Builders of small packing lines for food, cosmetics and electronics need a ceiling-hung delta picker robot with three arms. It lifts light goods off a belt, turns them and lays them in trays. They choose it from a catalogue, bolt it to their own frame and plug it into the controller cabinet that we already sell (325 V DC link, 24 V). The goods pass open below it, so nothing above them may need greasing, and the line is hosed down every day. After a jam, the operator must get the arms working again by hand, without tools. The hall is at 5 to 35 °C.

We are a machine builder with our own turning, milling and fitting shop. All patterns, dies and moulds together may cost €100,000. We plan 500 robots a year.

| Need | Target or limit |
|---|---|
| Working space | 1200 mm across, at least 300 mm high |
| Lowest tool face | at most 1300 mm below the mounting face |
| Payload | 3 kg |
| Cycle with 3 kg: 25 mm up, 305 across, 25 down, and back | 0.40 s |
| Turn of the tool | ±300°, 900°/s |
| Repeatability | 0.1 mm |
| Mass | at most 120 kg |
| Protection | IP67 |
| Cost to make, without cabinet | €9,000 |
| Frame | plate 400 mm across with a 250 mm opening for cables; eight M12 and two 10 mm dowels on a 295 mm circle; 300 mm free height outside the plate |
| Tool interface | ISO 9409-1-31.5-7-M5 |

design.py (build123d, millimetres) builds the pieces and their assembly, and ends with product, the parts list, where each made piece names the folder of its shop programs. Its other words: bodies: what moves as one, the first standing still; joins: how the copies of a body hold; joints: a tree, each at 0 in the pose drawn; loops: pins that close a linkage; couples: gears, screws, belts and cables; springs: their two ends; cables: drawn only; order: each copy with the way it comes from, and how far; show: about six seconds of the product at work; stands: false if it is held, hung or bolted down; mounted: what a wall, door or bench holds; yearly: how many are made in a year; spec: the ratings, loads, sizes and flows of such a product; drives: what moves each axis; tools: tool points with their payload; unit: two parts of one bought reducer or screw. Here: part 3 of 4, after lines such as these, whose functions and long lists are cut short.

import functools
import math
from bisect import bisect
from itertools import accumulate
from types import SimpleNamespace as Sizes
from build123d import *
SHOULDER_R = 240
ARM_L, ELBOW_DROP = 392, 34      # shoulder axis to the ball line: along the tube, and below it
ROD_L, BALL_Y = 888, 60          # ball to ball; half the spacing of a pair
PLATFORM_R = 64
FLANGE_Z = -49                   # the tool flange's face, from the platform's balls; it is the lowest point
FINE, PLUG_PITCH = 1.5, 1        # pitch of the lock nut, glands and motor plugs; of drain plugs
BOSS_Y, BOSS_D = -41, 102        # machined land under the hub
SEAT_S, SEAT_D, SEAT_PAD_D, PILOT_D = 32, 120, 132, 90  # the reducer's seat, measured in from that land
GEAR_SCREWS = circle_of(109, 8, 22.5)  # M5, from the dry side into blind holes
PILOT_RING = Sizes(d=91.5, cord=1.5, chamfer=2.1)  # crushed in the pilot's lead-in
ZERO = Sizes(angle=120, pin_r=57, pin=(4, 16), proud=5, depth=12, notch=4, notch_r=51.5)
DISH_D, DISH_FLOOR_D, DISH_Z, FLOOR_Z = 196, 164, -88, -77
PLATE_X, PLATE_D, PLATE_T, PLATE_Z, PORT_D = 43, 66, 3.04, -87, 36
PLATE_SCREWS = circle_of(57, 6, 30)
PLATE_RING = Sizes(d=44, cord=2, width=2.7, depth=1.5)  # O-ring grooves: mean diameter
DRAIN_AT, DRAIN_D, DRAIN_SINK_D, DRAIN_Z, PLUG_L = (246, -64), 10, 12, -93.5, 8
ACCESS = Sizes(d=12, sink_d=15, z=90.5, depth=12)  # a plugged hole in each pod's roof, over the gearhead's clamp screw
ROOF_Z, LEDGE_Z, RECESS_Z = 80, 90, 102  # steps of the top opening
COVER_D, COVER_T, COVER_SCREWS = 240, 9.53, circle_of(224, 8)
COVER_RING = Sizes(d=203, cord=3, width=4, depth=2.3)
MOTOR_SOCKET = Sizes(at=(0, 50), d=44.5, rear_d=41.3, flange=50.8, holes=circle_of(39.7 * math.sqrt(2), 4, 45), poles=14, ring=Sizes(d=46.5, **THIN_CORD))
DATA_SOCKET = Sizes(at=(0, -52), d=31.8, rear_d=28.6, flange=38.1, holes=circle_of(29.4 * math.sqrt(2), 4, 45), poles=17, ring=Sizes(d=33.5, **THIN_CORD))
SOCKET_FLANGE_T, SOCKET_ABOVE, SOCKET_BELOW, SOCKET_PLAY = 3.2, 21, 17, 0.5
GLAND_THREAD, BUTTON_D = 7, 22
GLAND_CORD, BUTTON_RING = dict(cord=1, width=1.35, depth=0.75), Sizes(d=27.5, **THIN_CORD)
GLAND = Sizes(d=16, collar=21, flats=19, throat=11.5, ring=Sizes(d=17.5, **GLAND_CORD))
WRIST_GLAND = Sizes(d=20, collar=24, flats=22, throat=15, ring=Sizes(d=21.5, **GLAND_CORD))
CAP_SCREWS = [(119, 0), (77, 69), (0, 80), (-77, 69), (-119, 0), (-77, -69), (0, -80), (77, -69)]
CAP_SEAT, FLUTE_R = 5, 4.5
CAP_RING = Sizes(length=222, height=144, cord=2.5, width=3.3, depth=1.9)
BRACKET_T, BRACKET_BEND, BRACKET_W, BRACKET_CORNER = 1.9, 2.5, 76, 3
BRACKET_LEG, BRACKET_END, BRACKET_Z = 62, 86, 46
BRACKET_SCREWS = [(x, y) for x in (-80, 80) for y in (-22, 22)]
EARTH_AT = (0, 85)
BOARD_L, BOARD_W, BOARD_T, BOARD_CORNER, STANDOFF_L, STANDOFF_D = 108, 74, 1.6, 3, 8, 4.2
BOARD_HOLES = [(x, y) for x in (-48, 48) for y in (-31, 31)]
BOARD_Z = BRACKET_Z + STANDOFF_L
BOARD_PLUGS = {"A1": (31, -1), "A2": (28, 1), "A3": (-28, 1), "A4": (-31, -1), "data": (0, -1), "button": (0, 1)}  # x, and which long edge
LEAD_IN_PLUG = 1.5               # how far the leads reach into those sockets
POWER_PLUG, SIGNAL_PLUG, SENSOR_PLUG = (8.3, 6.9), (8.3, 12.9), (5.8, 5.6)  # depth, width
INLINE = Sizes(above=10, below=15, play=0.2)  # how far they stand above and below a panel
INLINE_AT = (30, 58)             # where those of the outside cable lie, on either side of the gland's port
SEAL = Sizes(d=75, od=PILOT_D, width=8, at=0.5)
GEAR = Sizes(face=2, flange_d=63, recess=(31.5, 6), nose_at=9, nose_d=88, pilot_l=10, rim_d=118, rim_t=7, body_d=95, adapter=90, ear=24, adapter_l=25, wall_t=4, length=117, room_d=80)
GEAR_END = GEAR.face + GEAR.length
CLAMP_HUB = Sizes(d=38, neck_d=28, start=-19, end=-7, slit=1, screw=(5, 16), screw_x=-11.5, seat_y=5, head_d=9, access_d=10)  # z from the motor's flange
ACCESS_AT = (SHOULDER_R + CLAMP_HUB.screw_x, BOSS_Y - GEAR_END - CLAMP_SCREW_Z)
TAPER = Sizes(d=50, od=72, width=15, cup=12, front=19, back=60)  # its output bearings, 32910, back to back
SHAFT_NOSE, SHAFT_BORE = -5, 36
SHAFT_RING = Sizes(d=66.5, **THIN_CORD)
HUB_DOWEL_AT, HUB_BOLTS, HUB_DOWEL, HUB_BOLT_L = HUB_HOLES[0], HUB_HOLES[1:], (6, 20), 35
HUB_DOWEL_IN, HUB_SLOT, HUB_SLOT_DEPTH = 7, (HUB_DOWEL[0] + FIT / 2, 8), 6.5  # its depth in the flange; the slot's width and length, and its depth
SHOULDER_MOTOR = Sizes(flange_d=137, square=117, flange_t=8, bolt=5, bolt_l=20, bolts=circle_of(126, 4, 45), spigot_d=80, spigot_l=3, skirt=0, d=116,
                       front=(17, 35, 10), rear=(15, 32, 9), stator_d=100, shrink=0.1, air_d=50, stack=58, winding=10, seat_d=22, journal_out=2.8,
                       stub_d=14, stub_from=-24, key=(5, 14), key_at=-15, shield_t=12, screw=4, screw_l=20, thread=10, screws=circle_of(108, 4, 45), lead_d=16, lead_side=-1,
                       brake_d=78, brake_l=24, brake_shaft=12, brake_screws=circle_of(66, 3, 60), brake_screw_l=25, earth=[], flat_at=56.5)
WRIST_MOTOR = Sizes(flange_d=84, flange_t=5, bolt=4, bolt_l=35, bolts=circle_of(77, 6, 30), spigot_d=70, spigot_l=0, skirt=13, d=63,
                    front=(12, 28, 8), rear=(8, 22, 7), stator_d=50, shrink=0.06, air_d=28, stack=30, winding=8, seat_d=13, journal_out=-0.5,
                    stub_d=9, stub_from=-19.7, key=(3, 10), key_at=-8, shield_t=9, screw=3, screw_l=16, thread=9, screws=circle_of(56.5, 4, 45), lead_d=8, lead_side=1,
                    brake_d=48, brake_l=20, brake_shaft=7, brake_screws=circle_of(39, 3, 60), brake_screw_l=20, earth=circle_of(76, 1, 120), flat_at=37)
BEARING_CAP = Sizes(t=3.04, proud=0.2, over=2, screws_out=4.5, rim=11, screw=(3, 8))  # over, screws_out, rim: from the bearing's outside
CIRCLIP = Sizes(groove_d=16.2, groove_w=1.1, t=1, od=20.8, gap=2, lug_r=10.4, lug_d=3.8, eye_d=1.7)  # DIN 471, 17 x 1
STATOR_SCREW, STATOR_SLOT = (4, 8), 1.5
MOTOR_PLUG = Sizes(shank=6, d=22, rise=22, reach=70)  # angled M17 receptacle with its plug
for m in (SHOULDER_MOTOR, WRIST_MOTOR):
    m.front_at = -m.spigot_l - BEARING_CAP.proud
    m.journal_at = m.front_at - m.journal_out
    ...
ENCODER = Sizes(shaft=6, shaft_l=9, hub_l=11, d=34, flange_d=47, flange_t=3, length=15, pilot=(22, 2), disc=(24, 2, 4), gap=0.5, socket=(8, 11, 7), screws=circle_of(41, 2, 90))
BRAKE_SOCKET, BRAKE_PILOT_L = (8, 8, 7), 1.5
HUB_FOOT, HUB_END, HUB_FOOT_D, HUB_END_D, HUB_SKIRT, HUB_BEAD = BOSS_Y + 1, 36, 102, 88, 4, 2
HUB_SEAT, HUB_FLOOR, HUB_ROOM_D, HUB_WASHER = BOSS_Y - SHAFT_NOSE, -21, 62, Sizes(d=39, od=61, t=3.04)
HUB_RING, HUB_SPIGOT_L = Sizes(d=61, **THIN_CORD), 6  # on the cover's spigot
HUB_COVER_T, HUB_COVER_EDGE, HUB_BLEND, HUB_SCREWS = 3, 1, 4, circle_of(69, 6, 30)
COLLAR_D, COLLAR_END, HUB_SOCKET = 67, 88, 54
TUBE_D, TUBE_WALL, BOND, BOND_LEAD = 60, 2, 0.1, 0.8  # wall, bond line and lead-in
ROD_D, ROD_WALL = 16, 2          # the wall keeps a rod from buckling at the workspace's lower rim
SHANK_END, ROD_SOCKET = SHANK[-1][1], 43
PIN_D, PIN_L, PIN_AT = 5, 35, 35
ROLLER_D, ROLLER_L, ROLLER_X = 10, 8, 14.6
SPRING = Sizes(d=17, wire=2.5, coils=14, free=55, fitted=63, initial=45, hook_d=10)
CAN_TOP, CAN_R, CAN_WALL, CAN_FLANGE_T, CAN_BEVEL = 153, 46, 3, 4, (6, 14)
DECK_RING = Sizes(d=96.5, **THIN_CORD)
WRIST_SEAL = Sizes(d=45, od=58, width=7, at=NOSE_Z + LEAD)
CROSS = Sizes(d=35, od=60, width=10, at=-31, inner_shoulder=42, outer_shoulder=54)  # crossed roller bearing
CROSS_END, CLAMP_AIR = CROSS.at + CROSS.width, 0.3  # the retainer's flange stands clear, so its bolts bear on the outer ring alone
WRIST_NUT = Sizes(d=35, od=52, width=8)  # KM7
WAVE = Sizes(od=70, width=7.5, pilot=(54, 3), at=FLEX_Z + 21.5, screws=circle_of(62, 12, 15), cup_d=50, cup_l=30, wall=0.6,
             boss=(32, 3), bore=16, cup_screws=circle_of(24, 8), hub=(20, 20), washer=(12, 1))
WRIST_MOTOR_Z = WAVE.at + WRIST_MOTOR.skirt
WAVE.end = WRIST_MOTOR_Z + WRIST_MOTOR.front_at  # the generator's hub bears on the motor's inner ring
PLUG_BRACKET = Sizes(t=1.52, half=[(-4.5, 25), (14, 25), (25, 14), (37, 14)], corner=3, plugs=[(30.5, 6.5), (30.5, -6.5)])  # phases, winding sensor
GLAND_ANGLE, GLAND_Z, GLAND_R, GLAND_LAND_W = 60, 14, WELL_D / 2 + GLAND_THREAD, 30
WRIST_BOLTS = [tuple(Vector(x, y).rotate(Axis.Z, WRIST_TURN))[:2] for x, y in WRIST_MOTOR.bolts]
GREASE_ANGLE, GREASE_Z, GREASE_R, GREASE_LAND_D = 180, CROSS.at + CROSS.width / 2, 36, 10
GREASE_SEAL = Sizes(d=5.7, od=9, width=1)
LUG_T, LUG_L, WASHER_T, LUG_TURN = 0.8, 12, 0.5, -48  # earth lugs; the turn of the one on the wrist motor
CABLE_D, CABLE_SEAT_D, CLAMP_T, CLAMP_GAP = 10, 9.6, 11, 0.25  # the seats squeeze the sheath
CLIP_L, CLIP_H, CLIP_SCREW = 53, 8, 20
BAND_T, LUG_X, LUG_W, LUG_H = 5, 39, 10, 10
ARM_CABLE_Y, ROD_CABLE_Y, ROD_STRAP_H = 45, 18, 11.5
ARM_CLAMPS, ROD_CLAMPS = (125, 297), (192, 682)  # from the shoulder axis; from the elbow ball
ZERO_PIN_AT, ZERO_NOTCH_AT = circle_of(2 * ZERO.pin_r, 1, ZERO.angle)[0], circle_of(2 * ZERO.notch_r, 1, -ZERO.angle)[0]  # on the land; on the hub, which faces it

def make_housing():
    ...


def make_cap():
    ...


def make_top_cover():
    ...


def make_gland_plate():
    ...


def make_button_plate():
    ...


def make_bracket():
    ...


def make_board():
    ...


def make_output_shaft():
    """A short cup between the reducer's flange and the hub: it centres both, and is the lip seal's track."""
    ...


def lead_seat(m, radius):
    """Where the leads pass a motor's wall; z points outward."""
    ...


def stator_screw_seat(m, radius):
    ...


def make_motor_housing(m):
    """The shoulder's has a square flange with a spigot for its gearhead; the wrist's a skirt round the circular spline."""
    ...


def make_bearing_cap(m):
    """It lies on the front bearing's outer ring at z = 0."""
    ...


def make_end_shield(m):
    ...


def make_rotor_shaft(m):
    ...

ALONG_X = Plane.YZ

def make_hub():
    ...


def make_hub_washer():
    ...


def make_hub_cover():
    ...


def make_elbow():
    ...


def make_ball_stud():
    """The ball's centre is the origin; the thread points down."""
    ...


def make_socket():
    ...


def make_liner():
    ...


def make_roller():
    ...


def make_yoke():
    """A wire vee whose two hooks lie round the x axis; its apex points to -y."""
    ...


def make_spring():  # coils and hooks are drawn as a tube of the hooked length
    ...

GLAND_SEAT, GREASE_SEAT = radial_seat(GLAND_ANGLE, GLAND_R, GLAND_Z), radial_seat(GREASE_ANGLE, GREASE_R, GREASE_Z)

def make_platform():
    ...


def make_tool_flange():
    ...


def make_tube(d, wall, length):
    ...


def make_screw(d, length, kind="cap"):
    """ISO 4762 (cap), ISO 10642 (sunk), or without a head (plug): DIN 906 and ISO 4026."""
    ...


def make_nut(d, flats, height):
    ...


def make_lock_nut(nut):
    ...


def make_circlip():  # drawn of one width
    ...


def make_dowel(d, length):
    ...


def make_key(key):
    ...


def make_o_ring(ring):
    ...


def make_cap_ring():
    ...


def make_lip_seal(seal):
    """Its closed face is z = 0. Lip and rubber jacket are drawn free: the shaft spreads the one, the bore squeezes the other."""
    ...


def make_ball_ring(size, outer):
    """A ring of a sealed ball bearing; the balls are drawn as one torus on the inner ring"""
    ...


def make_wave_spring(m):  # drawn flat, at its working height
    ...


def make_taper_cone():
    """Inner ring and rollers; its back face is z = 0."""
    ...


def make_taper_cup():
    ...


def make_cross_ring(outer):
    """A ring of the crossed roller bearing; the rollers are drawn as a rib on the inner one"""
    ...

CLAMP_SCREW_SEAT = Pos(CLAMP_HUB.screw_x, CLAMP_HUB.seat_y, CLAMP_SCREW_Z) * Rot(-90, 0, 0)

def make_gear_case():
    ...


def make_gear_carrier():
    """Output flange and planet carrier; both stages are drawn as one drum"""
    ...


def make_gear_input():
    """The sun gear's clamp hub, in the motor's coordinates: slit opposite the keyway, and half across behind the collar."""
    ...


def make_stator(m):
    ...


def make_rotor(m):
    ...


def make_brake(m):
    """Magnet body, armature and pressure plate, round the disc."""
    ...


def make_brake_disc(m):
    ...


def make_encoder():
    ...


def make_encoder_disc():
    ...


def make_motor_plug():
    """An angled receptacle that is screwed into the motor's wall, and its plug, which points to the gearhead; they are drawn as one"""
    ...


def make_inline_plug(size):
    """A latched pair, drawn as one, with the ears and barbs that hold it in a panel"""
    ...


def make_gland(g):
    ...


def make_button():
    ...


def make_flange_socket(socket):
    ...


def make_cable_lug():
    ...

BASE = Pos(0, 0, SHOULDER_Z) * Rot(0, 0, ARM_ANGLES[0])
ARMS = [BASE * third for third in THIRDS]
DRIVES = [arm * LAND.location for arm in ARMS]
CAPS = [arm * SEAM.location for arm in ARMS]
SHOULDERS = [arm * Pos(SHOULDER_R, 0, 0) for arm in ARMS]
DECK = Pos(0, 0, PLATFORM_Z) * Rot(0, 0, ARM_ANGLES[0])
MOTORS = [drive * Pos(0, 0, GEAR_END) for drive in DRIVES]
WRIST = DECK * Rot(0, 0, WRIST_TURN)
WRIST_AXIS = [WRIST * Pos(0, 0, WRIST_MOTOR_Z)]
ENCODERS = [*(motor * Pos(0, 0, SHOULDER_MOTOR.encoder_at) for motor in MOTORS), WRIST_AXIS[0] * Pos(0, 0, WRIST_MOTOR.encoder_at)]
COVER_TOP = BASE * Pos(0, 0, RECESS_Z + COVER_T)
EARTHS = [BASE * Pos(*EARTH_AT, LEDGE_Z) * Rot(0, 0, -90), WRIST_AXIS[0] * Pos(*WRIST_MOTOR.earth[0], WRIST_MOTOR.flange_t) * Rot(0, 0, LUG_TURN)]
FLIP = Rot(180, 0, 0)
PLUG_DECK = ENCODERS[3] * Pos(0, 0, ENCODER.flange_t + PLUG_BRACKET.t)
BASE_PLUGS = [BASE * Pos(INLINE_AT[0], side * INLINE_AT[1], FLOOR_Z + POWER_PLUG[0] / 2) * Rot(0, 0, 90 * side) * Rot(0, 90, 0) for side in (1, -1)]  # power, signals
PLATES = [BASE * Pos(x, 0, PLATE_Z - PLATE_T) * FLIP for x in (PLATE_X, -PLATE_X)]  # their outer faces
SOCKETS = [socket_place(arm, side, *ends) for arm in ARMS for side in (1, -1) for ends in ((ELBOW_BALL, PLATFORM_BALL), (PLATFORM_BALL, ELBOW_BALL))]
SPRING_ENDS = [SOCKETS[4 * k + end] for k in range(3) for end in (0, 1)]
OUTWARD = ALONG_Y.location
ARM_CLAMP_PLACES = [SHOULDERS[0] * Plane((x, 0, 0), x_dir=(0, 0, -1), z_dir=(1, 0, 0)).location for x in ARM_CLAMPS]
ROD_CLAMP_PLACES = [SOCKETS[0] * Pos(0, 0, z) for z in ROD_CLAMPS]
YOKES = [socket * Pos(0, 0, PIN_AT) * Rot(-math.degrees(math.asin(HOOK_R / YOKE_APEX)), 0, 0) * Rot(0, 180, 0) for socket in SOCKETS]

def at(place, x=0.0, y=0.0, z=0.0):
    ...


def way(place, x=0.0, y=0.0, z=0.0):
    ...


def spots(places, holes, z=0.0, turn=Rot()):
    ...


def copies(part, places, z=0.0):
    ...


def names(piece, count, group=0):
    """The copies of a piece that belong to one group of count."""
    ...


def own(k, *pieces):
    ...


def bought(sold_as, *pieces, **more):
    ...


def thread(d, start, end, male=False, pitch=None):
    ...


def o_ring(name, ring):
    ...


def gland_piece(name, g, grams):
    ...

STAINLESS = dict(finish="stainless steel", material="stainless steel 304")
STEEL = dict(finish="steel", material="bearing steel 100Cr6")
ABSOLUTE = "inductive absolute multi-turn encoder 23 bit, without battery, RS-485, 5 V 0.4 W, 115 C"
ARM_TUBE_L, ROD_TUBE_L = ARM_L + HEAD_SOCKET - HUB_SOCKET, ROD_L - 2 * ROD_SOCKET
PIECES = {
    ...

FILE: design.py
    **bought(ABSOLUTE, "Encoder", finish="black plastic", material="PBT-GF30", grams=30), **bought(ABSOLUTE, "Encoder disc", finish="aluminium", material="aluminium", grams=6),
    **bought("crossed roller bearing CRBH 3510, 35 x 60 x 10", "Wrist bearing outer", "Wrist bearing inner", grams=65, **STEEL),
    **bought("self-locking shaft nut KM7, M35 x 1.5", "Wrist lock nut", finish="steel", material="steel", grams=60, threads=[thread(WRIST_NUT.d, (0, 0, 0), (0, 0, WRIST_NUT.width), pitch=FINE)]),
    **bought("shaft seal DIN 3760 75 x 90 x 8 FKM", "Shoulder seal", finish="#6b3a26 rubber", material="rubber FKM", grams=30),
    **bought("shaft seal DIN 3760 45 x 58 x 7 FKM", "Wrist seal", finish="#6b3a26 rubber", material="rubber FKM", grams=14),
    **bought("large washer ISO 7093, 4.3 x 12 x 1", "Generator washer", finish="zinc steel", material="steel"),
    **bought(f"carbon fibre tube {TUBE_D} x {TUBE_WALL}, {ARM_TUBE_L} long", "Arm tube", finish="#101012 paint", material="carbon fibre", grams=186),
    **bought(f"carbon fibre tube {ROD_D} x {ROD_WALL}, {ROD_TUBE_L} long, 100 GPa lengthwise", "Rod", finish="#1c1c1e paint", material="carbon fibre", grams=108),
    **o_ring("Cover ring", COVER_RING), **o_ring("Plate ring", PLATE_RING), **o_ring("Shaft ring", SHAFT_RING), **o_ring("Pilot ring", PILOT_RING), **o_ring("Hub ring", HUB_RING), **o_ring("Can ring", DECK_RING),
    **o_ring("Gland ring", GLAND.ring), **o_ring("Wrist gland ring", WRIST_GLAND.ring),
    **o_ring("Motor socket ring", MOTOR_SOCKET.ring), **o_ring("Data socket ring", DATA_SOCKET.ring), **o_ring("Button ring", BUTTON_RING),
    **bought("O-ring 190 x 2.5 NBR, laid in an oval groove", "Cap ring", material="rubber NBR", finish="black rubber", grams=4),
    **gland_piece("Gland", GLAND, 32), **gland_piece("Wrist gland", WRIST_GLAND, 40),
    **bought("gland lock nut M16 x 1.5", "Gland nut", finish="nickel", material="brass", threads=[thread(GLAND.d, (0, 0, 0), (0, 0, 3), pitch=FINE)]),
    **bought("push button switch M22, IP67 with boot, 24 V 3 A", "Brake button", finish="black plastic", material="PA6", grams=30, threads=[thread(BUTTON_D, (0, 0, 0), (0, 0, -12), True, FINE)]),
    **bought("panel nut M22 x 1.5", "Button nut", finish="nickel", material="brass", grams=7, threads=[thread(BUTTON_D, (0, 0, 0), (0, 0, 4), pitch=FINE)]),
    **bought("box receptacle MIL-DTL-5015 28-20, keyed, IP67, 500 V, 10 poles of 23 A and 4 of 13 A, for the motor cable", "Motor socket", finish="nickel", material="aluminium", grams=90),
    **bought("box receptacle MIL-DTL-5015 20-29, 17 poles, keyed, IP67, for the 24 V data cable", "Data socket", finish="nickel", material="aluminium", grams=45),
    **bought("ring cable lug M4, 1.5 mm2", "Earth lug", finish="tin", material="copper"), **bought("toothed lock washer DIN 6797 A 4.3", "Earth washer", **STAINLESS),
    **bought("taper screw plug DIN 906 M10 x 1, coated with sealant", "Drain plug", threads=[thread(DRAIN_D, (0, 0, 0), (0, 0, -PLUG_L), True, PLUG_PITCH)], **STAINLESS),
    **bought("taper screw plug DIN 906 M12 x 1.5, coated with sealant", "Access plug", threads=[thread(ACCESS.d, (0, 0, 0), (0, 0, -PLUG_L), True, FINE)], **STAINLESS),
    **bought("bonded seal washer 5.7 x 9 x 1, stainless with an FKM lip", "Grease plug seal", **STAINLESS),
    **bought("STANDOFF M3x8", "Standoff"), **bought("ISO2338 6x20", "Hub dowel"), **bought("ISO2338 4x16", "Zero pin", **STAINLESS), **bought("ISO2338 5x35", "Cross pin", **STAINLESS),
    **bought("ISO4762 M4x12", "Cap screw", "Can screw", **STAINLESS), **bought("ISO10642 M5x16", "Cover screw", **STAINLESS),
    **bought("ISO4762 M3x8", "Plate screw", "Encoder screw", "Disc screw", "Receptacle screw", "Board screw", **STAINLESS), **bought("ISO4762 M4x10", "Bracket screw", "Earth screw", **STAINLESS),
    **bought("ISO4762 M4x6", "Wrist earth screw", **STAINLESS), **bought("ISO4762 M5x6", "Grease plug", **STAINLESS),
    **bought("ISO4762 M3x12", "Spline screw"), **bought("ISO4762 M4x10", "Flexspline screw"), **bought("ISO4762 M4x8", "Generator screw"),
    **bought("ISO4762 M5x20", "Reducer screw"), **bought("ISO4762 M{}x{}".format(*CLAMP_HUB.screw), "Clamp screw"), **bought(f"ISO4762 M6x{HUB_BOLT_L}", "Hub bolt"), **bought("ISO10642 M3x8", "Hub cover screw", **STAINLESS),
    **bought("ISO4762 M4x20", "Band screw", finish="blackened steel", material="stainless steel 304"), **bought("ISO4762 M4x16", "Clip screw", finish="blackened steel", material="stainless steel 304"),
}

# ================================================================ bodies, joins and joints
RODS = [f"rod {k + 1}{side}" for k in range(3) for side in "ab"]
LINKS = [f"{end} spring {k + 1}" for k in range(3) for end in ("upper", "lower")]
MOTOR_SETS = [*(("Motor", ("Reducer input", "Reducer carrier"), k, k, SHOULDER_MOTOR, MOTORS[k]) for k in range(3)),
              ("Wrist motor", ("Wave generator", "Flexspline"), 0, 3, WRIST_MOTOR, WRIST_AXIS[0])]  # name, the reducer's input and output, copy, axis, sizes, place


def motor_copies(motor, k, *parts):
    return own(k, *(f"{motor} {part}" for part in parts))

BODIES = {
    "frame": ["Housing-1"],
    **{f"arm {k + 1}": [*own(k, "Output shaft", "Shaft ring", "Reducer carrier", "Hub", "Hub dowel", "Hub washer", "Hub ring", "Hub cover", "Arm tube", "Elbow head"), *names("Taper cone", 2, k),
                        *names("Hub bolt", len(HUB_BOLTS), k), *names("Hub cover screw", 6, k), *names("Ball stud", 4, k)[::2]] for k in range(3)},
    **{rod: [f"Rod-{n + 1}", *names("Socket", 2, n), *names("Liner", 2, n), *names("Cross pin", 2, n)] for n, rod in enumerate(RODS)},
    **{link: [f"Spring-{n + 1}", *(copy for s in range(n // 2 * 4 + n % 2, n // 2 * 4 + 4, 2) for copy in (f"Yoke-{s + 1}", *names("Roller", 2, s)))] for n, link in enumerate(LINKS)},
    "platform": [*own(0, "Platform", "Motor can", "Can ring", "Wrist seal", "Wrist bearing outer", "Bearing retainer", "Circular spline", "Grease plug", "Grease plug seal", "Wrist earth screw", "Lead bush", "Plug bracket"),
                 *own(0, "Wrist gland", "Wrist gland ring", "Wrist motor plug", "Wrist sensor plug", "Wrist motor bearing cap"), *names("Wrist motor cap screw", len(WRIST_MOTOR.cap_screws)),
                 *own(1, "Earth lug", "Earth washer"), "Encoder-4", *names("Encoder screw", 2, 3), *names("Spline screw", len(WAVE.screws)),
                 *motor_copies("Wrist motor", 0, "housing", "end shield", "stator", "stator screw", "front bearing outer", "rear bearing outer", "wave spring", "brake"), *names("Wrist motor bolt", len(WRIST_BOLTS)),
                 *names("Wrist motor shield screw", 4), *names("Wrist motor brake screw", 3), *names("Can screw", 6), *names("Ball stud", 12)[1::2]],
    "flange": [*own(0, "Tool flange", "Wrist bearing inner", "Wrist lock nut", "Flexspline"), *names("Flexspline screw", len(WAVE.cup_screws))],
    **{f"rotor {axis + 1}": [*motor_copies(motor, k, "shaft", "rotor", "key", "front bearing inner", "rear bearing inner", "brake disc"), *own(k, gear[0]), *own(axis, "Encoder disc", "Disc screw"),
                             *(own(k, "Generator washer", "Generator screw") if m is WRIST_MOTOR else own(k, "Motor circlip", "Clamp screw"))]
       for motor, gear, k, axis, m, place in MOTOR_SETS},
}
BODIES["arm 1"] += [*names("Arm saddle", 2), *names("Arm strap", 2), *names("Cable clip", 2), *names("Band screw", 4), *names("Clip screw", 4)]
BODIES["rod 1a"] += [*names("Rod saddle", 2), *names("Rod strap", 2), *names("Cable clip", 2, 1), *names("Clip screw", 4, 1), *names("Band screw", 4, 1)]

# Arms and rods are bonded in jigs, which set length and twist: the hub by its pilot and the dowel's slot, the elbow head by its stud seats, the sockets by their bores.
JOINS = [
    *([*motor_copies(motor, k, a, b), how] for motor, gear, k, axis, m, place in MOTOR_SETS for a, b, how in (
        ("stator", "housing", "press"), ("rotor", "shaft", "glue"), ("key", "shaft", "press"), ("front bearing outer", "housing", "press"),
        ("front bearing inner", "shaft", "press"), ("rear bearing inner", "shaft", "press"))),
    *([*own(k, a, b), how] for k in range(3) for a, b, how in (("Arm tube", "Hub", "glue"), ("Arm tube", "Elbow head", "glue"),
                                                               ("Motor circlip", "Motor shaft", "snap"), ("Reducer input", "Motor shaft", "clamp"))),
    *([*own(k, piece), "Housing-1", "press"] for k in range(3) for piece in ("Shoulder seal", "Zero pin")),
    *([plug, "Plug bracket-1", "snap"] for plug in own(0, "Wrist motor plug", "Wrist sensor plug")),
    *([plug, "Housing-1", "rests"] for plug in own(0, "Wrist power plug", "Wrist signal plug")),
    *([f"Socket-{n + 1}", f"Rod-{n // 2 + 1}", "glue"] for n in range(12)),
    *([*own(n, part, "Socket"), how] for n in range(12) for part, how in (("Liner", "snap"), ("Cross pin", "press"))),
    *([standoff, "Bracket-1", "press"] for standoff in names("Standoff", 4)),
    *([*own(0, a, b), "press"] for a, b in (("Wrist seal", "Platform"), ("Wrist bearing outer", "Platform"), ("Wrist bearing inner", "Tool flange"), ("Lead bush", "Wrist motor housing"))),
    *([roller, f"Yoke-{n + 1}", "snap"] for n in range(12) for roller in names("Roller", 2, n)),
    *([f"{link} {half}-{n + 1}", tube, "clamp"] for link, tube in (("Arm", "Arm tube-1"), ("Rod", "Rod-1")) for half in ("saddle", "strap") for n in range(2)),
]

# The ranges of A1 to A3 are the controller's. It also keeps the flange inside the workspace, where the rods tilt 43 of the 48 degrees that
# the elbows leave them: an arm goes to its lower end only while the others go down too
# Each spring, with its two yokes and their rollers, keeps its length and swings as one link
JOINTS = [
    *({"name": f"A{k + 1}", "type": "hinge", "on": "frame", "moves": f"arm {k + 1}", "at": at(SHOULDERS[k]), "axis": way(ARMS[k], y=-1), "range": [-109, 42]} for k in range(3)),
    *({"name": f"elbow {rod[4:]}", "type": "ball", "on": f"arm {n // 2 + 1}", "moves": rod, "at": at(SOCKETS[2 * n]), "axis": way(ARMS[n // 2], y=-1)} for n, rod in enumerate(RODS)),
    {"name": "platform ball", "type": "ball", "on": RODS[0], "moves": "platform", "at": at(SOCKETS[1]), "axis": way(ARMS[0], y=-1)},
    *({"name": f"{link} pivot", "type": "hinge", "on": RODS[n // 2 * 2], "moves": link, "at": at(SPRING_ENDS[n], z=PIN_AT), "axis": way(SPRING_ENDS[n], x=1)} for n, link in enumerate(LINKS)),
    {"name": "A4", "type": "hinge", "on": "platform", "moves": "flange", "at": at(DECK, z=GREASE_Z), "axis": [0, 0, 1], "range": [-355, 355]},
    *({"name": f"motor {axis + 1}", "type": "hinge", "on": "frame" if axis < 3 else "platform", "moves": f"rotor {axis + 1}", "at": at(place, z=m.stack_at), "axis": way(place, z=1)}
      for motor, gear, k, axis, m, place in MOTOR_SETS),
]
LOOPS = [
    *({"between": [rod, "platform"], "type": "ball", "at": at(SOCKETS[2 * n + 1]), "axis": way(ARMS[n // 2], y=-1)} for n, rod in enumerate(RODS) if n),
    *({"between": [link, RODS[n // 2 * 2 + 1]], "at": at(SPRING_ENDS[n], x, -2 * BALL_Y, PIN_AT), "axis": way(SPRING_ENDS[n], x=1)} for n, link in enumerate(LINKS) for x in (ROLLER_X, -ROLLER_X)),
]


# ================================================================ cables
def cable(d, finish, *points):
    """Each point is (body, place, position) or (body, place, position, direction); without a direction it runs on toward its neighbours."""
    line = [Vector(at(place, *position)) for body, place, position, *_ in points]
    ways = [Vector(way(point[1], *point[3])) if len(point) > 3 else (line[k + 1] - line[k]).normalized() + (line[k] - line[k - 1]).normalized() for k, point in enumerate(points)]
    return {"d": d, "finish": finish, "through": [[point[0], list(p), [round(v, 4) for v in w.normalized()]] for point, p, w in zip(points, line, ways)]}


def inside(place, *points):
    return [("frame", place, *(point if isinstance(point[0], tuple) else (point,))) for point in points]


def from_board(plug, shift=0):
    x, edge = BOARD_PLUGS[plug]
    return inside(BASE, ((x + shift, edge * (BOARD_W / 2 - LEAD_IN_PLUG), BOARD_Z + BOARD_T + 3), (0, edge, 0)), ((x + shift, edge * (BOARD_W / 2 + 28), BOARD_Z - 22), (0, 0, -1)))


def from_socket(socket, dx, dy, drop):
    x, y, z = socket.at[0] + dx, socket.at[1] + dy, RECESS_Z + COVER_T - SOCKET_BELOW
    return inside(BASE, ((x, y, z), (0, 0, -1)), ((x, y, z - drop), (0, 0, -1)))


ENCODER_REACH = (ENCODER.d + ENCODER.socket[0]) / 2


def pod_cables(k):
    m, arm, y = SHOULDER_MOTOR, ARMS[k], BOSS_Y - GEAR_END
    stator_y, brake_y, encoder_y = y - m.lead_at, y - m.brake_at - m.brake_l / 2 - 2, y - m.encoder_at - ENCODER.length / 2
    plug_x, plug_y, toward = SHOULDER_R - m.flat_at - MOTOR_PLUG.rise, stator_y + MOTOR_PLUG.reach, (0, -1, 0)
    sag = ((20, -10, -45), (0.4, -1, 0))
    return [cable(8, "orange rubber", *from_socket(MOTOR_SOCKET, *((10, 0), (0, 10), (-10, 0))[k], 70), *inside(arm, sag, ((105, -100, -20), (1, -0.3, 0.3)), ((plug_x, plug_y, -2), toward))),
            cable(3, "grey rubber", *from_board(f"A{k + 1}", 8), *inside(arm, ((105, -100, 6), (1, -0.3, 0)), ((plug_x, plug_y, 5), toward))),
            *(cable(d, finish, *inside(arm, *(((x, stator_y, z), (1, 0, 0)) for x in (SHOULDER_R - m.flat_at + MOTOR_PLUG.shank, SHOULDER_R - m.winding_r))))
              for d, finish, z in ((5, "orange rubber", -1.5), (2, "grey rubber", 3))),
            cable(4, "black rubber", *from_board(f"A{k + 1}", 2), *inside(arm, (75, -115, -30), (150, -235, -24), ((SHOULDER_R - (m.brake_d + BRAKE_SOCKET[0]) / 2, brake_y, 0), (1, 0, 0)))),
            cable(4, "grey rubber", *from_board(f"A{k + 1}", -5), *inside(arm, (75, -115, 18), (150, -235, 24), (188, -288, 8), ((SHOULDER_R - ENCODER_REACH, encoder_y, 0), (1, 0, 0))))]


SHEATH_END, LEAD_RUN = 1, 37  # where the sheath ends in the gland, from its land; the radius at which the leads climb the wrist motor
UP, DOWN = (0, 0, 1), (0, 0, -1)


def in_can(*points):
    return [("platform", WRIST_AXIS[0], *point) for point in points]


def from_sheath(y, z=-1.8):
    """Out of the gland, and up past the flat on the wrist motor's flange."""
    x, z, gap = -GLAND_R - SHEATH_END, GLAND_Z - WRIST_MOTOR_Z + z, (WRIST_MOTOR.flat_at + CAN_R - CAN_WALL) / 2
    return ((x, y, z), (1, 0, 0)), ((-gap, y, z - x - gap), UP)


def wrist_bundle(d, finish, y, *onward):
    return cable(d, finish, *in_can(*from_sheath(y), ((-LEAD_RUN, 2 * y, WRIST_MOTOR.lead_at), UP), *onward))


def over_encoder(plug):
    """From beside the encoder across its top, and down into one of the two plugs."""
    (x, y), top = PLUG_BRACKET.plugs[plug], WRIST_MOTOR.encoder_at + ENCODER.flange_t + PLUG_BRACKET.t + INLINE.above
    return ((-LEAD_RUN + 1, y, top), UP), ((-LEAD_RUN + 14, y, top + 13), (1, 0, 0)), ((x - 13, y, top + 13), (1, 0, 0)), ((x, y, top), DOWN)


def wrist_lead(d, finish, *onward):
    """Leaves the bundle of signal cores."""
    return cable(d, finish, *in_can(((-LEAD_RUN, -4.4, WRIST_MOTOR.lead_at), UP), *onward))


def winding_lead(finish, plug, y, z, shift):
    """One core, from the wrist motor's winding through the bush and up to a plug."""
    m, (plug_x, plug_y) = WRIST_MOTOR, PLUG_BRACKET.plugs[plug]
    return cable(1.6, finish, *in_can(*(((x, y, m.lead_at + z), (1, 0, 0)) for x in (m.winding_r, m.d / 2 + 1)), ((m.d / 2 + 7 - z, y, m.lead_at + 6), UP), ((m.d / 2 + 4 - z, plug_y + shift, m.brake_at), (-0.3, 0, 1)),
                                      ((plug_x - z, plug_y + shift, m.encoder_at + ENCODER.flange_t + PLUG_BRACKET.t - INLINE.below), UP)))


def behind_gland(d, finish, side, source):
    """The outside cable's end, up to its plug, and the lead that goes on from there with slack enough to be drawn out through the port."""
    plug, x = BASE_PLUGS[side < 0], INLINE_AT[0]
    return [cable(d, finish, *inside(BASE, ((PLATE_X, 2.2 * side, GLAND_IN[2]), UP), ((PLATE_X, 2.2 * side, FLOOR_Z + 4), UP), ((PLATE_X - 7, 18 * side, FLOOR_Z + 16), (-0.4, side, -0.2))),
                  *inside(plug, ((0, 0, -INLINE.below), UP))),
            cable(d, finish, *source, *inside(BASE, ((x - 10, 40 * side, -10), (0, -0.3 * side, -1)), ((x - 5, 65 * side, -38), (0, side, 0.1)), ((x, 102 * side, -50), DOWN)), *inside(plug, ((0, 0, INLINE.above), DOWN)))]


GLAND_IN = (PLATE_X, 0, PLATE_Z - PLATE_T + GLAND_THREAD)
# Supplies, all from the controller in its cabinet, whose two-channel stop circuit cuts the amplifiers and the brake rail:
#   325 V DC link, three-phase PWM: motor socket -> stators A1 to A3 (14 A peak each, 4 x 1.5 mm2) and, through the outside cable, A4 (4 A peak, 4 x 0.75 mm2)
#   24 V brake rail, 1.7 A, broken by a contact: data socket -> board -> brakes A1 to A3 (0.46 A each) and A4 (0.25 A); a 36 V clamp lets them close in 25 ms;
#     the button under the base feeds it from the logic rail
#   24 V logic rail, 2 A: data socket -> board, which makes 5 V, 0.5 A for itself and the four encoders
#   encoders: each has an RS-485 pair of its own, through board and data socket, to its amplifier
#   winding sensors: stator -> motor plug -> board, which reports the four temperatures on a fifth pair
#   earth: motor socket -> earth screw in the housing, the three motor plugs and, through the outside cable, the earth screw on the wrist motor
# The outside cable is a finished harness with both its glands: it unplugs behind the gland plate and under the can, and its plugs are drawn out one by one
# through the glands' holes. No two plugs at one end are alike. The leads let the top cover lift by 200.
# In the fastest cycle the worst drive loses about 130 W and all three 250, through the gearheads and from the black housings into the base, which runs 25 K over the room
# and that motor 50 K over the base. The cores of one motor, brake or encoder are mostly drawn as one lead
CABLES = [
    *(lead for k in range(3) for lead in pod_cables(k)),
    *behind_gland(4.2, "orange rubber", 1, from_socket(MOTOR_SOCKET, 0, -1, 60)), *behind_gland(4, "grey rubber", -1, from_board("A4")),
    cable(4, "black rubber", *from_board("button"), *inside(BASE, ((-PLATE_X, 0, PLATE_Z - PLATE_T + 32), DOWN))),
    cable(6, "grey rubber", *from_socket(DATA_SOCKET, 0, 0, 2), *inside(BASE, ((0, -74, 71), (0, -1, 0)), ((0, -106, 42), DOWN), ((0, -106, -20), DOWN), ((0, -84, -42), (0, 1, 0)), ((0, -62, -20), UP),
                                                                       ((0, -62, 36), UP), ((0, -BOARD_W / 2, BOARD_Z + BOARD_T + 3), (0, 1, 0)))),
    cable(2.5, "#9bbf1f rubber", *from_socket(MOTOR_SOCKET, -11, 10, 110), *inside(BASE, ((-27, 57, -32), (-1, 0, 0)), ((-43, 52, -15), UP), ((-43, 52, 85), UP), ((-36, 72, 97), (0.6, 0.8, 0)),
                                                                                  ((EARTH_AT[0] - LUG_L, EARTH_AT[1], LEDGE_Z + 2), (1, 0, 0)))),
    cable(CABLE_D, "black rubber", *inside(BASE, (GLAND_IN, (0, 0, -1)), ((PLATE_X, 0, -120), (0, 0, -1)), (94, 34, -181), (170, 57, -166)),
          ("arm 1", ARMS[0], (232, 65, -107)), ("arm 1", ARMS[0], (316, 48, -11)),
          *(("arm 1", ARMS[0], (SHOULDER_R + x + dx, ARM_CABLE_Y, 0), (1, 0, 0)) for x in ARM_CLAMPS for dx in (-CLAMP_T, CLAMP_T)),
          ("arm 1", ARMS[0], (578, 50, 3)), ("arm 1", ARMS[0], (686, 55, 30)), ("arm 1", ARMS[0], (742, 142, 17)), ("rod 1a", ARMS[0], (675, 175, -53)), ("rod 1a", ARMS[0], (614, 133, -89)),
          *(("rod 1a", clamp, (0, ROD_CABLE_Y, dz), (0, 0, 1)) for clamp in ROD_CLAMP_PLACES for dz in (-CLAMP_T, CLAMP_T)),
          ("rod 1a", ARMS[0], (172, 108, -641)), ("platform", ARMS[0], (150, 151, -697)), ("platform", ARMS[0], (99, 151, -712)),
          ("platform", DECK * GLAND_SEAT, (0, 0, 30), (0, 0, -1)), ("platform", DECK * GLAND_SEAT, (0, 0, SHEATH_END), DOWN)),
    wrist_bundle(4.2, "orange rubber", 2.2, *over_encoder(0)), wrist_bundle(4, "grey rubber", -2.2),
    cable(2, "#9bbf1f rubber", *in_can(*from_sheath(0, 2.5), ((-36, 12, 17), (0.3, 1, 0))), ("platform", EARTHS[1], (0, -LUG_L, LUG_T + 4), (0, 1, -0.6))),
    wrist_lead(1.6, "grey rubber", *over_encoder(1)),
    wrist_lead(2, "black rubber", ((-LEAD_RUN, 0, WRIST_MOTOR.brake_at + 3), UP), ((-(WRIST_MOTOR.brake_d + BRAKE_SOCKET[0]) / 2, 0, WRIST_MOTOR.brake_at + WRIST_MOTOR.brake_l / 2 + 2), (1, 0, 0))),
    wrist_lead(2.5, "grey rubber", ((-LEAD_RUN, -3, WRIST_MOTOR.encoder_at - 6), UP), ((-ENCODER_REACH, 0, WRIST_MOTOR.encoder_at + ENCODER.length / 2), (1, 0, 0))),
    *(winding_lead("orange rubber", 0, *core) for core in ((1, 1, 1.5), (1, -1, 1.5), (-1, 1, -1.5))), winding_lead("grey rubber", 1, -1, -1, 0),
]


# ================================================================ order of assembly
def put(what, place=None, direction=(0, 0, 1), travel=150):
    return {"put": what, **({"from": way(place, *direction), "travel": travel} if place else {})}


def led(what, place, *moves):
    return {"put": what, "path": [way(place, *move) for move in moves]}


def group(name, *steps):
    return {"group": name, "steps": list(steps)}


def motor_steps(motor, gear, k, axis, m, place):
    part, wrist = lambda *parts: motor_copies(motor, k, *parts), m is WRIST_MOTOR
    bracket = [group("plugs", put(["Plug bracket-1"]), put(own(0, "Wrist motor plug", "Wrist sensor plug"), place, travel=30)), put(["@plugs"], place)]
    generator = [put(own(0, piece), place, DOWN, 40) for piece in ("Wave generator", "Generator washer", "Generator screw")]
    return group(f"motor {axis + 1}", put(part("housing")), put(part("stator"), place), put(part("stator screw"), place, (0, 1, 0), 20),
                 put(part("front bearing outer", "front bearing inner"), place, DOWN, 40), put(part("bearing cap"), place, DOWN, 40), put(names(f"{motor} cap screw", len(m.cap_screws), k), place, DOWN, 40),
                 put(own(k, "Lead bush" if wrist else "Motor plug"), place, (m.lead_side, 0, 0), 20),
                 group(f"rotor {axis + 1}", put(part("shaft")), put(part("rotor"), place), put(part("rear bearing outer", "rear bearing inner"), place)), put([f"@rotor {axis + 1}"], place),
                 put(part("wave spring"), place), put(part("end shield"), place), put(names(f"{motor} shield screw", 4, k), place), put(part("brake", "brake disc"), place), put(names(f"{motor} brake screw", 3, k), place),
                 put(own(axis, "Encoder", "Encoder disc"), place), *bracket * wrist, put(names("Encoder screw", 2, axis), place), put(own(axis, "Disc screw"), place),
                 *[put(part("circlip"), place, DOWN, 40)] * (not wrist), led(part("key"), place, (m.key[0], 0, 0), (0, 0, -40)), *generator * wrist)


def drive_steps(k):
    place, unit = DRIVES[k], [*own(k, "Reducer case", "Reducer carrier", "Reducer input"), *names("Taper cup", 2, k), *names("Taper cone", 2, k)]
    return [put(own(k, "Pilot ring"), place, travel=400), put(unit, place, travel=400), put(names("Reducer screw", len(GEAR_SCREWS), k), place, travel=400),
            motor_steps(*MOTOR_SETS[k]), put([f"@motor {k + 1}"], place, travel=400), put(names("Motor bolt", 4, k), place, travel=300),
            put(own(k, "Clamp screw"), BASE), put(own(k, "Access plug"), BASE, travel=30),
            put(own(k, "Shoulder seal", "Zero pin", "Hub dowel"), place, DOWN, 60), group(f"shaft {k + 1}", put(own(k, "Output shaft")), put(own(k, "Shaft ring"), place, DOWN, 30)),
            put([f"@shaft {k + 1}"], place, DOWN, 60)]


def cap_steps(k):
    return [group(f"cap {k + 1}", put(own(k, "Cap")), put(own(k, "Cap ring"), CAPS[k], DOWN, 20)), put([f"@cap {k + 1}"], CAPS[k]), put(names("Cap screw", 8, k), CAPS[k])]


def arm_steps(k):
    arm, studs = ARMS[k], names("Ball stud", 4, k)
    return [group(f"upper arm {k + 1}", put(own(k, "Hub")), put(own(k, "Arm tube"), arm, (1, 0, 0)), put(own(k, "Elbow head"), arm, (1, 0, 0)),
                  put(studs[:1], arm, (0, 1, 0), 30), put(studs[2:3], arm, (0, -1, 0), 30)),
            led([f"@upper arm {k + 1}"], arm, (0, 25, 0), (0, 0, -250)), put(own(k, "Hub washer"), arm, (0, 1, 0), 70), put(names("Hub bolt", len(HUB_BOLTS), k), arm, (0, 1, 0), 100),
            group(f"hub cover {k + 1}", put(own(k, "Hub cover")), put(own(k, "Hub ring"), arm, (0, -1, 0), 20)), put([f"@hub cover {k + 1}"], arm, (0, 1, 0), 40), put(names("Hub cover screw", 6, k), arm, (0, 1, 0), 40)]


def rod_steps(n):
    steps = [put([f"Rod-{n + 1}"])]
    for s in (2 * n, 2 * n + 1):
        steps += [put(own(s, "Socket"), SOCKETS[s], DOWN, 40), put(own(s, "Liner"), SOCKETS[s], (0, -1, 0), 20),
                  group(f"yoke {s + 1}", put(own(s, "Yoke")), led(names("Roller", 2, s), YOKES[s], (0, -6, 0), (0, -14, -16))),
                  put([f"@yoke {s + 1}"], SOCKETS[s], (0, -1, 0), 40), put(own(s, "Cross pin"), SOCKETS[s], (1, 0, 0), 50)]
    return group(RODS[n], *steps)


PLATFORM_STEPS = group(
    "platform", put(["Platform-1"]),
    # the nut is tightened in the open; a sleeve on the outer ring, past the nut, then presses the spindle in
    group("spindle", put(["Tool flange-1"]), put(own(0, "Wrist bearing outer", "Wrist bearing inner"), DECK), put(["Wrist lock nut-1"], DECK)), put(["@spindle"], DECK), put(["Wrist seal-1"], DECK, DOWN),
    put(["Bearing retainer-1"], DECK), put(own(0, "Circular spline", "Flexspline"), DECK), put(names("Spline screw", len(WAVE.screws)), DECK), put(names("Flexspline screw", len(WAVE.cup_screws)), DECK),
    motor_steps(*MOTOR_SETS[3]), put(["@motor 4"], DECK), put(names("Wrist motor bolt", len(WRIST_BOLTS)), DECK), put(["Wrist gland ring-1"], DECK * GLAND_SEAT, travel=20), put(["Wrist gland-1"], DECK * GLAND_SEAT, travel=40),
    put(["Earth lug-2"], DECK), put(["Earth washer-2"], DECK), put(["Wrist earth screw-1"], DECK),
    put(["Grease plug seal-1"], DECK * GREASE_SEAT, travel=30), put(["Grease plug-1"], DECK * GREASE_SEAT, travel=30), put(["Can ring-1"], DECK), put(["Motor can-1"], DECK),
    put(names("Can screw", 6), DECK), *(put([f"Ball stud-{n + 1}"], SOCKETS[n], (0, 1, 0), 20) for n in range(1, 12, 2)))

ORDER = [
    put(["Housing-1"]), *(step for k in range(3) for step in drive_steps(k)), put(names("Drain plug", 3), BASE, DOWN, 30), put(names("Plate ring", 2), BASE, DOWN, 30),
    *(led(own(0, plug), BASE, (0, 0, 30), (PLATE_X - INLINE_AT[0], -side * (INLINE_AT[1] - 2.5), 0), (0, 0, -80)) for plug, side in (("Wrist power plug", 1), ("Wrist signal plug", -1))),
    group("gland plate", put(["Gland plate-1"]), put(["Gland ring-1"], BASE, DOWN, 20), put(["Gland-1"], BASE, DOWN, 30), put(["Gland nut-1"], BASE, travel=30)), put(["@gland plate"], BASE, DOWN, 60),
    group("button plate", put(["Button plate-1"]), put(["Button ring-1"], BASE, DOWN, 20), put(["Brake button-1"], BASE, DOWN, 50), put(["Button nut-1"], BASE, travel=50)), put(["@button plate"], BASE, DOWN, 60),
    put(names("Plate screw", 12), BASE, DOWN, 30),
    group("board", put(["Bracket-1"]), put(names("Standoff", 4), BASE, DOWN, 20), put(["Board-1"], BASE), put(names("Board screw", 4), BASE)), put(["@board"], BASE), put(names("Bracket screw", 4), BASE),
    put(["Earth lug-1"], BASE), put(["Earth washer-1"], BASE), put(["Earth screw-1"], BASE), put(["Cover ring-1"], BASE),
    group("top cover", put(["Top cover-1"]), put(["Motor socket ring-1", "Data socket ring-1"], BASE), put(["Motor socket-1", "Data socket-1"], BASE), put(names("Receptacle screw", 8), BASE)),
    put(["@top cover"], BASE), put(names("Cover screw", 8), BASE), *(step for k in range(3) for step in (*cap_steps(k), *arm_steps(k))),
    # a fixture carries the platform, and hands the rods, until the springs are hooked in; the cables follow as their ends are reached
    *(rod_steps(n) for n in range(6)), PLATFORM_STEPS, put(["@rod 1a"], SOCKETS[0], (0, 1, 0), 60), put(["@platform"], SOCKETS[0], (0, -1, 0), 200),
    *(led([f"@{RODS[n]}"], ARMS[n // 2], (0, 12 * (-1) ** n, 0), (200, 0, -100)) for n in range(1, 6)),
    *(put([f"Spring-{n + 1}"], SPRING_ENDS[n], (1 if n % 2 else -1, 0, 0), 60) for n in range(6)),
    put(names("Arm saddle", 2), ARMS[0], (0, 1, 0), 60), put(names("Arm strap", 2), ARMS[0], (0, -1, 0), 40), put(names("Band screw", 4), ARMS[0], (0, -1, 0), 40),
    put(names("Rod saddle", 2), ARMS[0], (0, 1, 0), 40), put(names("Rod strap", 2), ARMS[0], (0, -1, 0), 40), put(names("Band screw", 4, 1), ARMS[0], (0, -1, 0), 40),
    put(names("Cable clip", 4), ARMS[0], (0, 1, 0), 40), put(names("Clip screw", 8), ARMS[0], (0, 1, 0), 60),
]


# ================================================================ at work
def reach(x, y, z, turn, seconds):
    """A move that brings the tool flange to a point, and turns it."""
    angles = {}
    for k, arm in enumerate(ARMS):
        ball = (arm.inverse() * Pos(x, y, z - FLANGE_Z)).position + Vector(PLATFORM_R - SHOULDER_R, 0, 0)
        crank, span = math.hypot(ARM_L, ELBOW_DROP), math.hypot(ball.X, ball.Z)
        angle = math.atan2(ball.Z, ball.X) + math.acos((crank ** 2 + ball.length ** 2 - ROD_L ** 2) / (2 * crank * span)) + math.atan2(ELBOW_DROP, ARM_L)
        angles[f"A{k + 1}"] = round(math.degrees(angle), 1)
    return {"move": {**angles, "A4": turn}, "seconds": seconds}


def pick_and_place(pick, place, turn, lift=70):
    return [reach(*pick, lift, 0, 0.6), reach(*pick, 3, 0, 0.35), reach(*pick, lift, 0, 0.3), reach(*place, lift, turn, 0.8), reach(*place, 3, turn, 0.35), reach(*place, lift, turn, 0.3)]


SHOW = [*pick_and_place((-330, -60), (330, -60), 180), *pick_and_place((0, 330), (0, -330), -180), reach(0, 0, 0, 0, 0.6)]

if __name__ == "__main__":
    big, small = SHOULDER_MOTOR, WRIST_MOTOR
    clip_holes, lug_holes = [(CLIP_SCREW, 0), (-CLIP_SCREW, 0)], [(LUG_X, 0), (-LUG_X, 0)]
    arm_clamps, rod_clamps = [place * OUTWARD for place in ARM_CLAMP_PLACES], [place * OUTWARD for place in ROD_CLAMP_PLACES]
    hubs, generator_end = [shoulder * OUTWARD for shoulder in SHOULDERS], WRIST * Pos(0, 0, WAVE.end - WAVE.hub[1]) * FLIP
    big_caps, small_caps = ([place * Pos(0, 0, m.front_at) * FLIP for place in places] for m, places in ((big, MOTORS), (small, WRIST_AXIS)))
    assembly = Compound(children=[
        BASE * make_housing(),  # Housing-1
        *copies(make_cap(), CAPS),  # Cap
        *copies(make_cap_ring(), CAPS, CAP_RING.depth / 2),  # Cap ring
        *copies(make_screw(4, 12), spots(CAPS, CAP_SCREWS, CAP_SEAT)),  # Cap screw
        *copies(make_screw(DRAIN_D, PLUG_L, "plug"), spots(ARMS, [DRAIN_AT], DRAIN_Z, FLIP)),  # Drain plug
        *copies(make_screw(ACCESS.d, PLUG_L, "plug"), spots(ARMS, [ACCESS_AT], ACCESS.z)),  # Access plug
        BASE * Pos(0, 0, RECESS_Z) * make_top_cover(),  # Top cover-1
        BASE * Pos(0, 0, RECESS_Z - COVER_RING.depth / 2) * make_o_ring(COVER_RING),  # Cover ring-1
        *copies(make_screw(5, 16, "sunk"), spots([COVER_TOP], COVER_SCREWS)),  # Cover screw
        COVER_TOP * Pos(*MOTOR_SOCKET.at) * make_flange_socket(MOTOR_SOCKET),  # Motor socket-1
        COVER_TOP * Pos(*DATA_SOCKET.at) * make_flange_socket(DATA_SOCKET),  # Data socket-1
        COVER_TOP * Pos(*MOTOR_SOCKET.at, -MOTOR_SOCKET.ring.depth / 2) * make_o_ring(MOTOR_SOCKET.ring),  # Motor socket ring-1
        COVER_TOP * Pos(*DATA_SOCKET.at, -DATA_SOCKET.ring.depth / 2) * make_o_ring(DATA_SOCKET.ring),  # Data socket ring-1
        *copies(make_screw(3, 8), [spot for socket in (MOTOR_SOCKET, DATA_SOCKET) for spot in spots([COVER_TOP * Pos(*socket.at)], socket.holes, SOCKET_FLANGE_T)]),  # Receptacle screw
        BASE * Pos(0, 0, BRACKET_Z) * make_bracket(),  # Bracket-1
        *copies(make_screw(4, 10), spots([BASE], BRACKET_SCREWS, LEDGE_Z + BRACKET_T)),  # Bracket screw
        *copies(make_tube(STANDOFF_D, 0.6, STANDOFF_L), spots([BASE], BOARD_HOLES, BRACKET_Z)),  # Standoff
        BASE * Pos(0, 0, BOARD_Z) * make_board(),  # Board-1
        *copies(make_screw(3, 8), spots([BASE], BOARD_HOLES, BOARD_Z + BOARD_T)),  # Board screw
        *copies(make_cable_lug(), EARTHS),  # Earth lug
        *copies(make_tube(8, 1.85, WASHER_T), EARTHS, LUG_T),  # Earth washer
        EARTHS[0] * Pos(0, 0, LUG_T + WASHER_T) * make_screw(4, 10),  # Earth screw-1
        EARTHS[1] * Pos(0, 0, LUG_T + WASHER_T) * make_screw(4, 6),  # Wrist earth screw-1
        PLATES[0] * Pos(0, 0, -PLATE_T) * make_gland_plate(),  # Gland plate-1
        PLATES[1] * Pos(0, 0, -PLATE_T) * make_button_plate(),  # Button plate-1
        *copies(make_o_ring(PLATE_RING), PLATES, -PLATE_T - PLATE_RING.depth / 2),  # Plate ring
        *copies(make_screw(3, 8), spots(PLATES, PLATE_SCREWS)),  # Plate screw
        PLATES[0] * make_gland(GLAND),  # Gland-1
        PLATES[0] * Pos(0, 0, GLAND.ring.depth / 2) * make_o_ring(GLAND.ring),  # Gland ring-1
        PLATES[0] * Pos(0, 0, -PLATE_T - 3) * make_nut(GLAND.d, GLAND.flats, 3),  # Gland nut-1
        PLATES[1] * make_button(),  # Brake button-1
        PLATES[1] * Pos(0, 0, BUTTON_RING.depth / 2) * make_o_ring(BUTTON_RING),  # Button ring-1
        PLATES[1] * Pos(0, 0, -PLATE_T - 4) * make_nut(BUTTON_D, 27, 4),  # Button nut-1
        BASE_PLUGS[0] * make_inline_plug(POWER_PLUG),  # Wrist power plug-1
        BASE_PLUGS[1] * make_inline_plug(SIGNAL_PLUG),  # Wrist signal plug-1
        *copies(make_o_ring(PILOT_RING), DRIVES, SEAT_S - 0.4 * PILOT_RING.cord),  # Pilot ring
        *copies(make_dowel(*ZERO.pin), spots(DRIVES, [ZERO_PIN_AT], -ZERO.proud)),  # Zero pin

        *copies(make_screw(5, 20), spots(DRIVES, GEAR_SCREWS, SEAT_S + GEAR.rim_t)),  # Reducer screw
        *copies(make_lip_seal(SEAL), DRIVES, SEAL.at),  # Shoulder seal
        *copies(make_output_shaft(), DRIVES),  # Output shaft
        *copies(make_taper_cup(), [drive * seat for drive in DRIVES for seat in (Pos(0, 0, TAPER.front), Pos(0, 0, TAPER.back) * FLIP)]),  # Taper cup
        *copies(make_taper_cone(), [drive * seat for drive in DRIVES for seat in (Pos(0, 0, TAPER.front), Pos(0, 0, TAPER.back) * FLIP)]),  # Taper cone
        *copies(make_o_ring(SHAFT_RING), DRIVES, SHAFT_NOSE + SHAFT_RING.depth / 2),  # Shaft ring
        *copies(make_gear_case(), DRIVES),  # Reducer case
        *copies(make_gear_carrier(), DRIVES),  # Reducer carrier
        *copies(make_gear_input(), MOTORS),  # Reducer input
        *copies(make_screw(*CLAMP_HUB.screw), [motor * CLAMP_SCREW_SEAT for motor in MOTORS]),  # Clamp screw
        *copies(make_motor_housing(big), MOTORS),  # Motor housing
        *copies(make_screw(big.bolt, big.bolt_l), spots(MOTORS, big.bolts, big.flange_t)),  # Motor bolt
        *copies(make_stator(big), MOTORS),  # Motor stator
        *copies(make_screw(*STATOR_SCREW, "plug"), [motor * stator_screw_seat(big, big.stator_d / 2 - STATOR_SLOT) for motor in MOTORS], STATOR_SCREW[1]),  # Motor stator screw
        *copies(make_motor_plug(), [motor * lead_seat(big, big.flat_at) for motor in MOTORS]),  # Motor plug
        *copies(make_rotor(big), MOTORS, big.stack_at),  # Motor rotor
        *copies(make_rotor_shaft(big), MOTORS),  # Motor shaft
        *copies(make_key(big.key), [motor * Pos(big.key_floor, 0, big.key_at) for motor in MOTORS]),  # Motor key
        *copies(make_ball_ring(big.front, True), MOTORS, big.front_at),  # Motor front bearing outer
        *copies(make_ball_ring(big.front, False), MOTORS, big.front_at),  # Motor front bearing inner
        *copies(make_bearing_cap(big), big_caps),  # Motor bearing cap
        *copies(make_screw(*BEARING_CAP.screw, "sunk"), spots(big_caps, big.cap_screws, BEARING_CAP.t)),  # Motor cap screw
        *copies(make_circlip(), MOTORS, big.front_at - CIRCLIP.t),  # Motor circlip
        *copies(make_ball_ring(big.rear, True), MOTORS, big.rear_at),  # Motor rear bearing outer
        *copies(make_ball_ring(big.rear, False), MOTORS, big.rear_at),  # Motor rear bearing inner
        *copies(make_wave_spring(big), MOTORS, big.rear_at + big.rear[2]),  # Motor wave spring
        *copies(make_end_shield(big), MOTORS),  # Motor end shield
        *copies(make_screw(big.screw, big.screw_l), spots(MOTORS, big.screws, big.brake_at)),  # Motor shield screw
        *copies(make_brake(big), MOTORS, big.brake_at),  # Motor brake
        *copies(make_brake_disc(big), MOTORS, big.brake_at),  # Motor brake disc
        *copies(make_screw(big.screw, big.brake_screw_l), spots(MOTORS, big.brake_screws, big.encoder_at - big.screw - 1.5)),  # Motor brake screw
        *copies(make_encoder(), ENCODERS),  # Encoder
        *copies(make_encoder_disc(), ENCODERS),  # Encoder disc
        *copies(make_screw(3, 8), ENCODERS, ENCODER.hub_l),  # Disc screw
        *copies(make_screw(3, 8), spots(ENCODERS[:3], ENCODER.screws, ENCODER.flange_t) + spots([PLUG_DECK], ENCODER.screws)),  # Encoder screw
        *copies(make_hub(), SHOULDERS),  # Hub
        *copies(make_dowel(*HUB_DOWEL), spots(DRIVES, [HUB_DOWEL_AT], GEAR.face + HUB_DOWEL_IN - HUB_DOWEL[1])),  # Hub dowel
        *copies(make_hub_washer(), hubs, HUB_FLOOR),  # Hub washer
        *copies(make_screw(6, HUB_BOLT_L), spots(hubs, HUB_BOLTS, HUB_FLOOR + HUB_WASHER.t)),  # Hub bolt
        *copies(make_o_ring(HUB_RING), hubs, HUB_END - HUB_SPIGOT_L / 2),  # Hub ring
        *copies(make_hub_cover(), hubs, HUB_END),  # Hub cover
        *copies(make_screw(3, 8, "sunk"), spots(hubs, HUB_SCREWS, HUB_END + HUB_COVER_T)),  # Hub cover screw
        *copies(make_tube(TUBE_D, TUBE_WALL, ARM_TUBE_L), [shoulder * ALONG_X.location for shoulder in SHOULDERS], HUB_SOCKET),  # Arm tube
        *copies(make_elbow(), [shoulder * Pos(ARM_L, 0, 0) for shoulder in SHOULDERS]),  # Elbow head
        *copies(make_ball_stud(), [socket * OUTWARD for socket in SOCKETS]),  # Ball stud
        *copies(make_tube(ROD_D, ROD_WALL, ROD_TUBE_L), SOCKETS[::2], ROD_SOCKET),  # Rod
        *copies(make_socket(), SOCKETS),  # Socket
        *copies(make_liner(), [socket * OUTWARD for socket in SOCKETS]),  # Liner
        *copies(make_dowel(PIN_D, PIN_L), [socket * Pos(0, 0, PIN_AT) * ALONG_X.location for socket in SOCKETS], -PIN_L / 2),  # Cross pin
        *copies(make_roller(), [socket * Pos(side * ROLLER_X, 0, PIN_AT) * ALONG_X.location for socket in SOCKETS for side in (1, -1)]),  # Roller
        *copies(make_yoke(), YOKES),  # Yoke
        *copies(make_spring(), [socket * Pos(0, -BALL_Y, PIN_AT) * OUTWARD * Rot(0, 0, 90) for socket in SPRING_ENDS], -SPRING.fitted / 2),  # Spring
        DECK * make_platform(),  # Platform-1
        DECK * GREASE_SEAT * make_tube(GREASE_SEAL.od, (GREASE_SEAL.od - GREASE_SEAL.d) / 2, GREASE_SEAL.width),  # Grease plug seal-1
        DECK * GREASE_SEAT * Pos(0, 0, GREASE_SEAL.width) * make_screw(5, 6),  # Grease plug-1
        DECK * Pos(0, 0, WRIST_SEAL.at) * make_lip_seal(WRIST_SEAL),  # Wrist seal-1
        DECK * Pos(0, 0, CROSS.at) * make_cross_ring(True),  # Wrist bearing outer-1
        DECK * Pos(0, 0, CROSS.at) * make_cross_ring(False),  # Wrist bearing inner-1
        WRIST * make_tool_flange(),  # Tool flange-1
        WRIST * Pos(0, 0, CROSS_END) * make_lock_nut(WRIST_NUT),  # Wrist lock nut-1
